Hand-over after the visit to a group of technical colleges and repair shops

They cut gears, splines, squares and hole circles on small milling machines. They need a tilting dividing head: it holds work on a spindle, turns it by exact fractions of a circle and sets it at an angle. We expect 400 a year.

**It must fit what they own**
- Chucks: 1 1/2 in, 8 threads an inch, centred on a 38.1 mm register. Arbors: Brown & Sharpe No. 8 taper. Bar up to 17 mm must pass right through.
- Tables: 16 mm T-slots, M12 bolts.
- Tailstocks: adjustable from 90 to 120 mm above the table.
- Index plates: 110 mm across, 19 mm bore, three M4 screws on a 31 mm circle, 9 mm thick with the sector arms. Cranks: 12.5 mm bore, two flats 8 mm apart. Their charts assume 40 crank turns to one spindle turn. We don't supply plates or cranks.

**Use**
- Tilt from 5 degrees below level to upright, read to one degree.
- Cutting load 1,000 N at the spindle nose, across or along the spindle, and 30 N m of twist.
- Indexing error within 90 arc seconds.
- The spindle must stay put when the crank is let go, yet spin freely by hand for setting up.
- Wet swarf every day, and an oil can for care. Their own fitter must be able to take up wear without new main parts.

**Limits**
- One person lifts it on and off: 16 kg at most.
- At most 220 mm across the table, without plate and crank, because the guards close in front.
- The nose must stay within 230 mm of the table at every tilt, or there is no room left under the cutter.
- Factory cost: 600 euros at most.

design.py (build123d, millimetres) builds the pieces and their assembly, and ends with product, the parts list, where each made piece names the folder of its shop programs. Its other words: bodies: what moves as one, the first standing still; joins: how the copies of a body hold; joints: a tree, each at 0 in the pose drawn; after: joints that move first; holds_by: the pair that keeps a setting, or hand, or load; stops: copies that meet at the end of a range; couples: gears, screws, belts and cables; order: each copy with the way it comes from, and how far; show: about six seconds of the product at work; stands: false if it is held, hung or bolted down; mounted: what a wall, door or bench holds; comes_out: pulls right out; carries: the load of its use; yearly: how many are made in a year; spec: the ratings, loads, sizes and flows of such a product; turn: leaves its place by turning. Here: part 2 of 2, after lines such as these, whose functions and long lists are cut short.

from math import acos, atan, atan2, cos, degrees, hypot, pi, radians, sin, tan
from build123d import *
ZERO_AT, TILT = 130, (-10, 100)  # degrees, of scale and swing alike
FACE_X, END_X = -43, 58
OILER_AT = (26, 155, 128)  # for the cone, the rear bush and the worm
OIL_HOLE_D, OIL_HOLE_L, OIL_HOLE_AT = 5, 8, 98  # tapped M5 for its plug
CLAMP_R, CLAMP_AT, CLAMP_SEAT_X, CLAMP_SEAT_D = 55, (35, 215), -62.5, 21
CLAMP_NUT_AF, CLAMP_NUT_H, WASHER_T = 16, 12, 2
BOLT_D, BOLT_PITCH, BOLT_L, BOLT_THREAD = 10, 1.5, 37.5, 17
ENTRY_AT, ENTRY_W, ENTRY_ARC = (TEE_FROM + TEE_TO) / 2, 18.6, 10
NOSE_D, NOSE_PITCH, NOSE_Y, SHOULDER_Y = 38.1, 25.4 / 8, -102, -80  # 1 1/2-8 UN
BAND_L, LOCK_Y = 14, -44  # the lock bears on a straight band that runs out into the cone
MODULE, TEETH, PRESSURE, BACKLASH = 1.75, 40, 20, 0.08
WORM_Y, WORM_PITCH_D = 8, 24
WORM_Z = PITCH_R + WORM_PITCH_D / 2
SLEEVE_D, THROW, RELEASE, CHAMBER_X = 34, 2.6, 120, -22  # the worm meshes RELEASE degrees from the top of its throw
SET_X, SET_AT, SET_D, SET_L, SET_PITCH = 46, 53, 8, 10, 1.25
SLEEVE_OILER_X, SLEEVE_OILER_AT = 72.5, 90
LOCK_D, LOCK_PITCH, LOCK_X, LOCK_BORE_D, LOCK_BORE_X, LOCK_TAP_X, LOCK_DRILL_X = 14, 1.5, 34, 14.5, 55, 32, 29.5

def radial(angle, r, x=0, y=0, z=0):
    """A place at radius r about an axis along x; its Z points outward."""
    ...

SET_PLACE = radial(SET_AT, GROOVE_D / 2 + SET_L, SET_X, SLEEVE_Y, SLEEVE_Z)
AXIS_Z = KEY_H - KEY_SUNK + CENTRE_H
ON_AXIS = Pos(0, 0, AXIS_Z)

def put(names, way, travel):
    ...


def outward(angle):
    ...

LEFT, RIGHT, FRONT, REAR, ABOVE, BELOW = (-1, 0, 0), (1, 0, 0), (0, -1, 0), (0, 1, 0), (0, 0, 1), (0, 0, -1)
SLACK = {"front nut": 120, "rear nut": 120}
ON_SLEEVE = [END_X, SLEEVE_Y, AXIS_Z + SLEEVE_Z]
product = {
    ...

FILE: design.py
    "joints": [
        *[{"name": name, "type": "screw", "on": "frame", "moves": name, "at": list((ON_AXIS * radial(a, CLAMP_R, CLAMP_SEAT_X - WASHER_T)).position), "axis": LEFT,
           "pitch": BOLT_PITCH, "range": [0, 8 * 360], "comes_out": True} for name, a in zip(SLACK, CLAMP_AT)],
        {"name": "tilt", "type": "hinge", "on": "frame", "moves": "drum", "at": [FACE_X, 0, AXIS_Z], "axis": LEFT, "range": TILT, "after": SLACK, "holds_by": ["Clamp bolt-1", "Drum-1"]},
        {"name": "lock", "type": "screw", "on": "drum", "moves": "lock", "at": [LOCK_BORE_X, LOCK_Y, AXIS_Z], "axis": RIGHT, "pitch": LOCK_PITCH, "range": [0, 15 * 360], "comes_out": True},
        {"name": "sleeve screw", "type": "screw", "on": "drum", "moves": "sleeve screw", "at": list((ON_AXIS * SET_PLACE).position), "axis": outward(SET_AT),
         "pitch": SET_PITCH, "range": [0, 10 * 360], "comes_out": True},
        {"name": "release", "type": "hinge", "on": "drum", "moves": "sleeve", "at": ON_SLEEVE, "axis": RIGHT, "range": [0, RELEASE],
         "after": {"sleeve screw": 180}, "holds_by": ["Sleeve screw-1", "Sleeve-1"]},
        {"name": "crank", "type": "hinge", "on": "sleeve", "moves": "worm", "at": [END_X, WORM_Y, AXIS_Z + WORM_Z], "axis": RIGHT, "after": {"lock": 180}},
        # the worm cannot be driven back, and holds the spindle while the lock is off
        {"name": "index", "type": "hinge", "on": "drum", "moves": "spindle", "at": [0, 0, AXIS_Z], "axis": FRONT, "after": {"lock": 180}, "holds_by": ["Lock shoe-1", "Spindle-1"]},
        {"name": "protector", "type": "screw", "on": "spindle", "moves": "protector", "at": [0, SHOULDER_Y, AXIS_Z], "axis": FRONT, "pitch": NOSE_PITCH, "range": [0, 7 * 360], "comes_out": True},
    ],
    "stops": [{"joint": "front nut", "at": 0, "between": ["Clamp nut-1", "Clamp washer-1"]}, {"joint": "rear nut", "at": 0, "between": ["Clamp nut-2", "Clamp washer-2"]},
              {"joint": "tilt", "at": TILT[0], "between": ["Drum-1", "Clamp bolt-1"]}, {"joint": "tilt", "at": TILT[1], "between": ["Drum-1", "Clamp bolt-2"]},
              {"joint": "sleeve screw", "at": 0, "between": ["Sleeve screw-1", "Sleeve-1"]}, {"joint": "release", "at": RELEASE, "between": ["Sleeve-1", "Sleeve screw-1"]},
              {"joint": "lock", "at": 0, "between": ["Lock screw-1", "Lock shoe-1"]}, {"joint": "protector", "at": 0, "between": ["Thread protector-1", "Spindle-1"]}],
    "couples": [{"follows": "index", "drive": "crank", "ratio": 1 / TEETH, "between": ["Worm wheel-1", "Worm-1"]}],
    "order": [
        put("Base-1", ABOVE, 10), put("Table key-1, Table key-2", BELOW, 15), put("Key screw-1, Key screw-2", BELOW, 25),
        {"group": "worm unit", "steps": [
            {"put": ["Sleeve-1"]}, put("Oiler-4", outward(SLEEVE_OILER_AT), 15), put("Worm shaft-1", RIGHT, 120), put("Worm nut-1", LEFT, 45), put("Worm nut screw-1", REAR, 10),
            put("Worm-1", LEFT, 40), put("Worm pin-1", ABOVE, 30), put("Crank washer-1", RIGHT, 10), put("Crank screw-1", RIGHT, 15)]},
        {"group": "keyed spindle", "steps": [{"put": ["Spindle-1"]}, put("Wheel key-1", RIGHT, 20)]},
        {"group": "head", "steps": [
            {"put": ["Drum-1"]}, put("Rear bush-1", REAR, 40), *[put(f"Oiler-{n}", outward(a), 12) for n, a in enumerate(OILER_AT, 1)],
            put("Shoe pin-1", FRONT, 25), put("Thrust ring-1", FRONT, 15),
            # the wheel's tapered bore finds the spindle; a hook spanner holds the nut through the drum's open end, and the spindle is turned into it
            {"put": ["Worm wheel-1"], "path": [[0, -WORM_Y, 0], [-100, 0, 0]]}, put("Wheel nut-1", LEFT, 80),
            put("@keyed spindle", FRONT, 150), put("Thrust washer-1", REAR, 25), put("End-float nut-1", REAR, 20), put("Nut pad-1", ABOVE, 15), put("Grub screw-1", ABOVE, 15),
            {**put("@worm unit", RIGHT, 85), "turn": {"at": ON_SLEEVE, "axis": RIGHT, "angle": RELEASE}}, put("Sleeve screw-1", outward(SET_AT), 20), put("Oil plug-1", outward(OIL_HOLE_AT), 20),
            put("Lock shoe-1", RIGHT, 45), put("Lock screw-1", RIGHT, 30), put("Thread protector-1", FRONT, 30),
            *[{**put(f"Clamp bolt-{n}", LEFT, 25), "turn": {"at": [0, 0, AXIS_Z], "axis": LEFT, "angle": ENTRY_AT - a}} for n, a in ((1, CLAMP_AT[0] + 360), (2, CLAMP_AT[1]))]]},
        put("@head", RIGHT, 150), put("Clamp washer-1, Clamp washer-2", LEFT, 20), put("Clamp nut-1, Clamp nut-2", LEFT, 20),
    ],
    "show": [{"move": {"lock": 180}, "seconds": 0.5}, {"move": {"crank": 2400}, "seconds": 2.4, "steady": True}, {"move": {"lock": 0}, "seconds": 0.5},
             {"move": SLACK, "seconds": 0.5}, {"move": {"tilt": 90}, "seconds": 1.6}, {"move": dict.fromkeys(SLACK, 0), "seconds": 0.5}],
    "carries": [{"on": ["Spindle-1"], "newtons": 1000}],
    "spec": {"size": [198, 179, 177], "grams": 14400, "mates": [["Spindle-1", "1 1/2-8"]],
             "work": [{"drive": "crank", "by": "hand", "out": "index", "travel": 9, "newtons": 30000}],
             "loads": [{"on": "Spindle-1", "newtons": 1000, "way": [0, 0, -1], "at": [0, NOSE_Y, AXIS_Z]},
                       {"on": "Spindle-1", "newtons": 1000, "way": [0, 1, 0], "at": [0, NOSE_Y, AXIS_Z]}, {"joint": "index", "newton_metres": 30}]},
    "stands": False,
    "mounted": ["Base-1"],
}
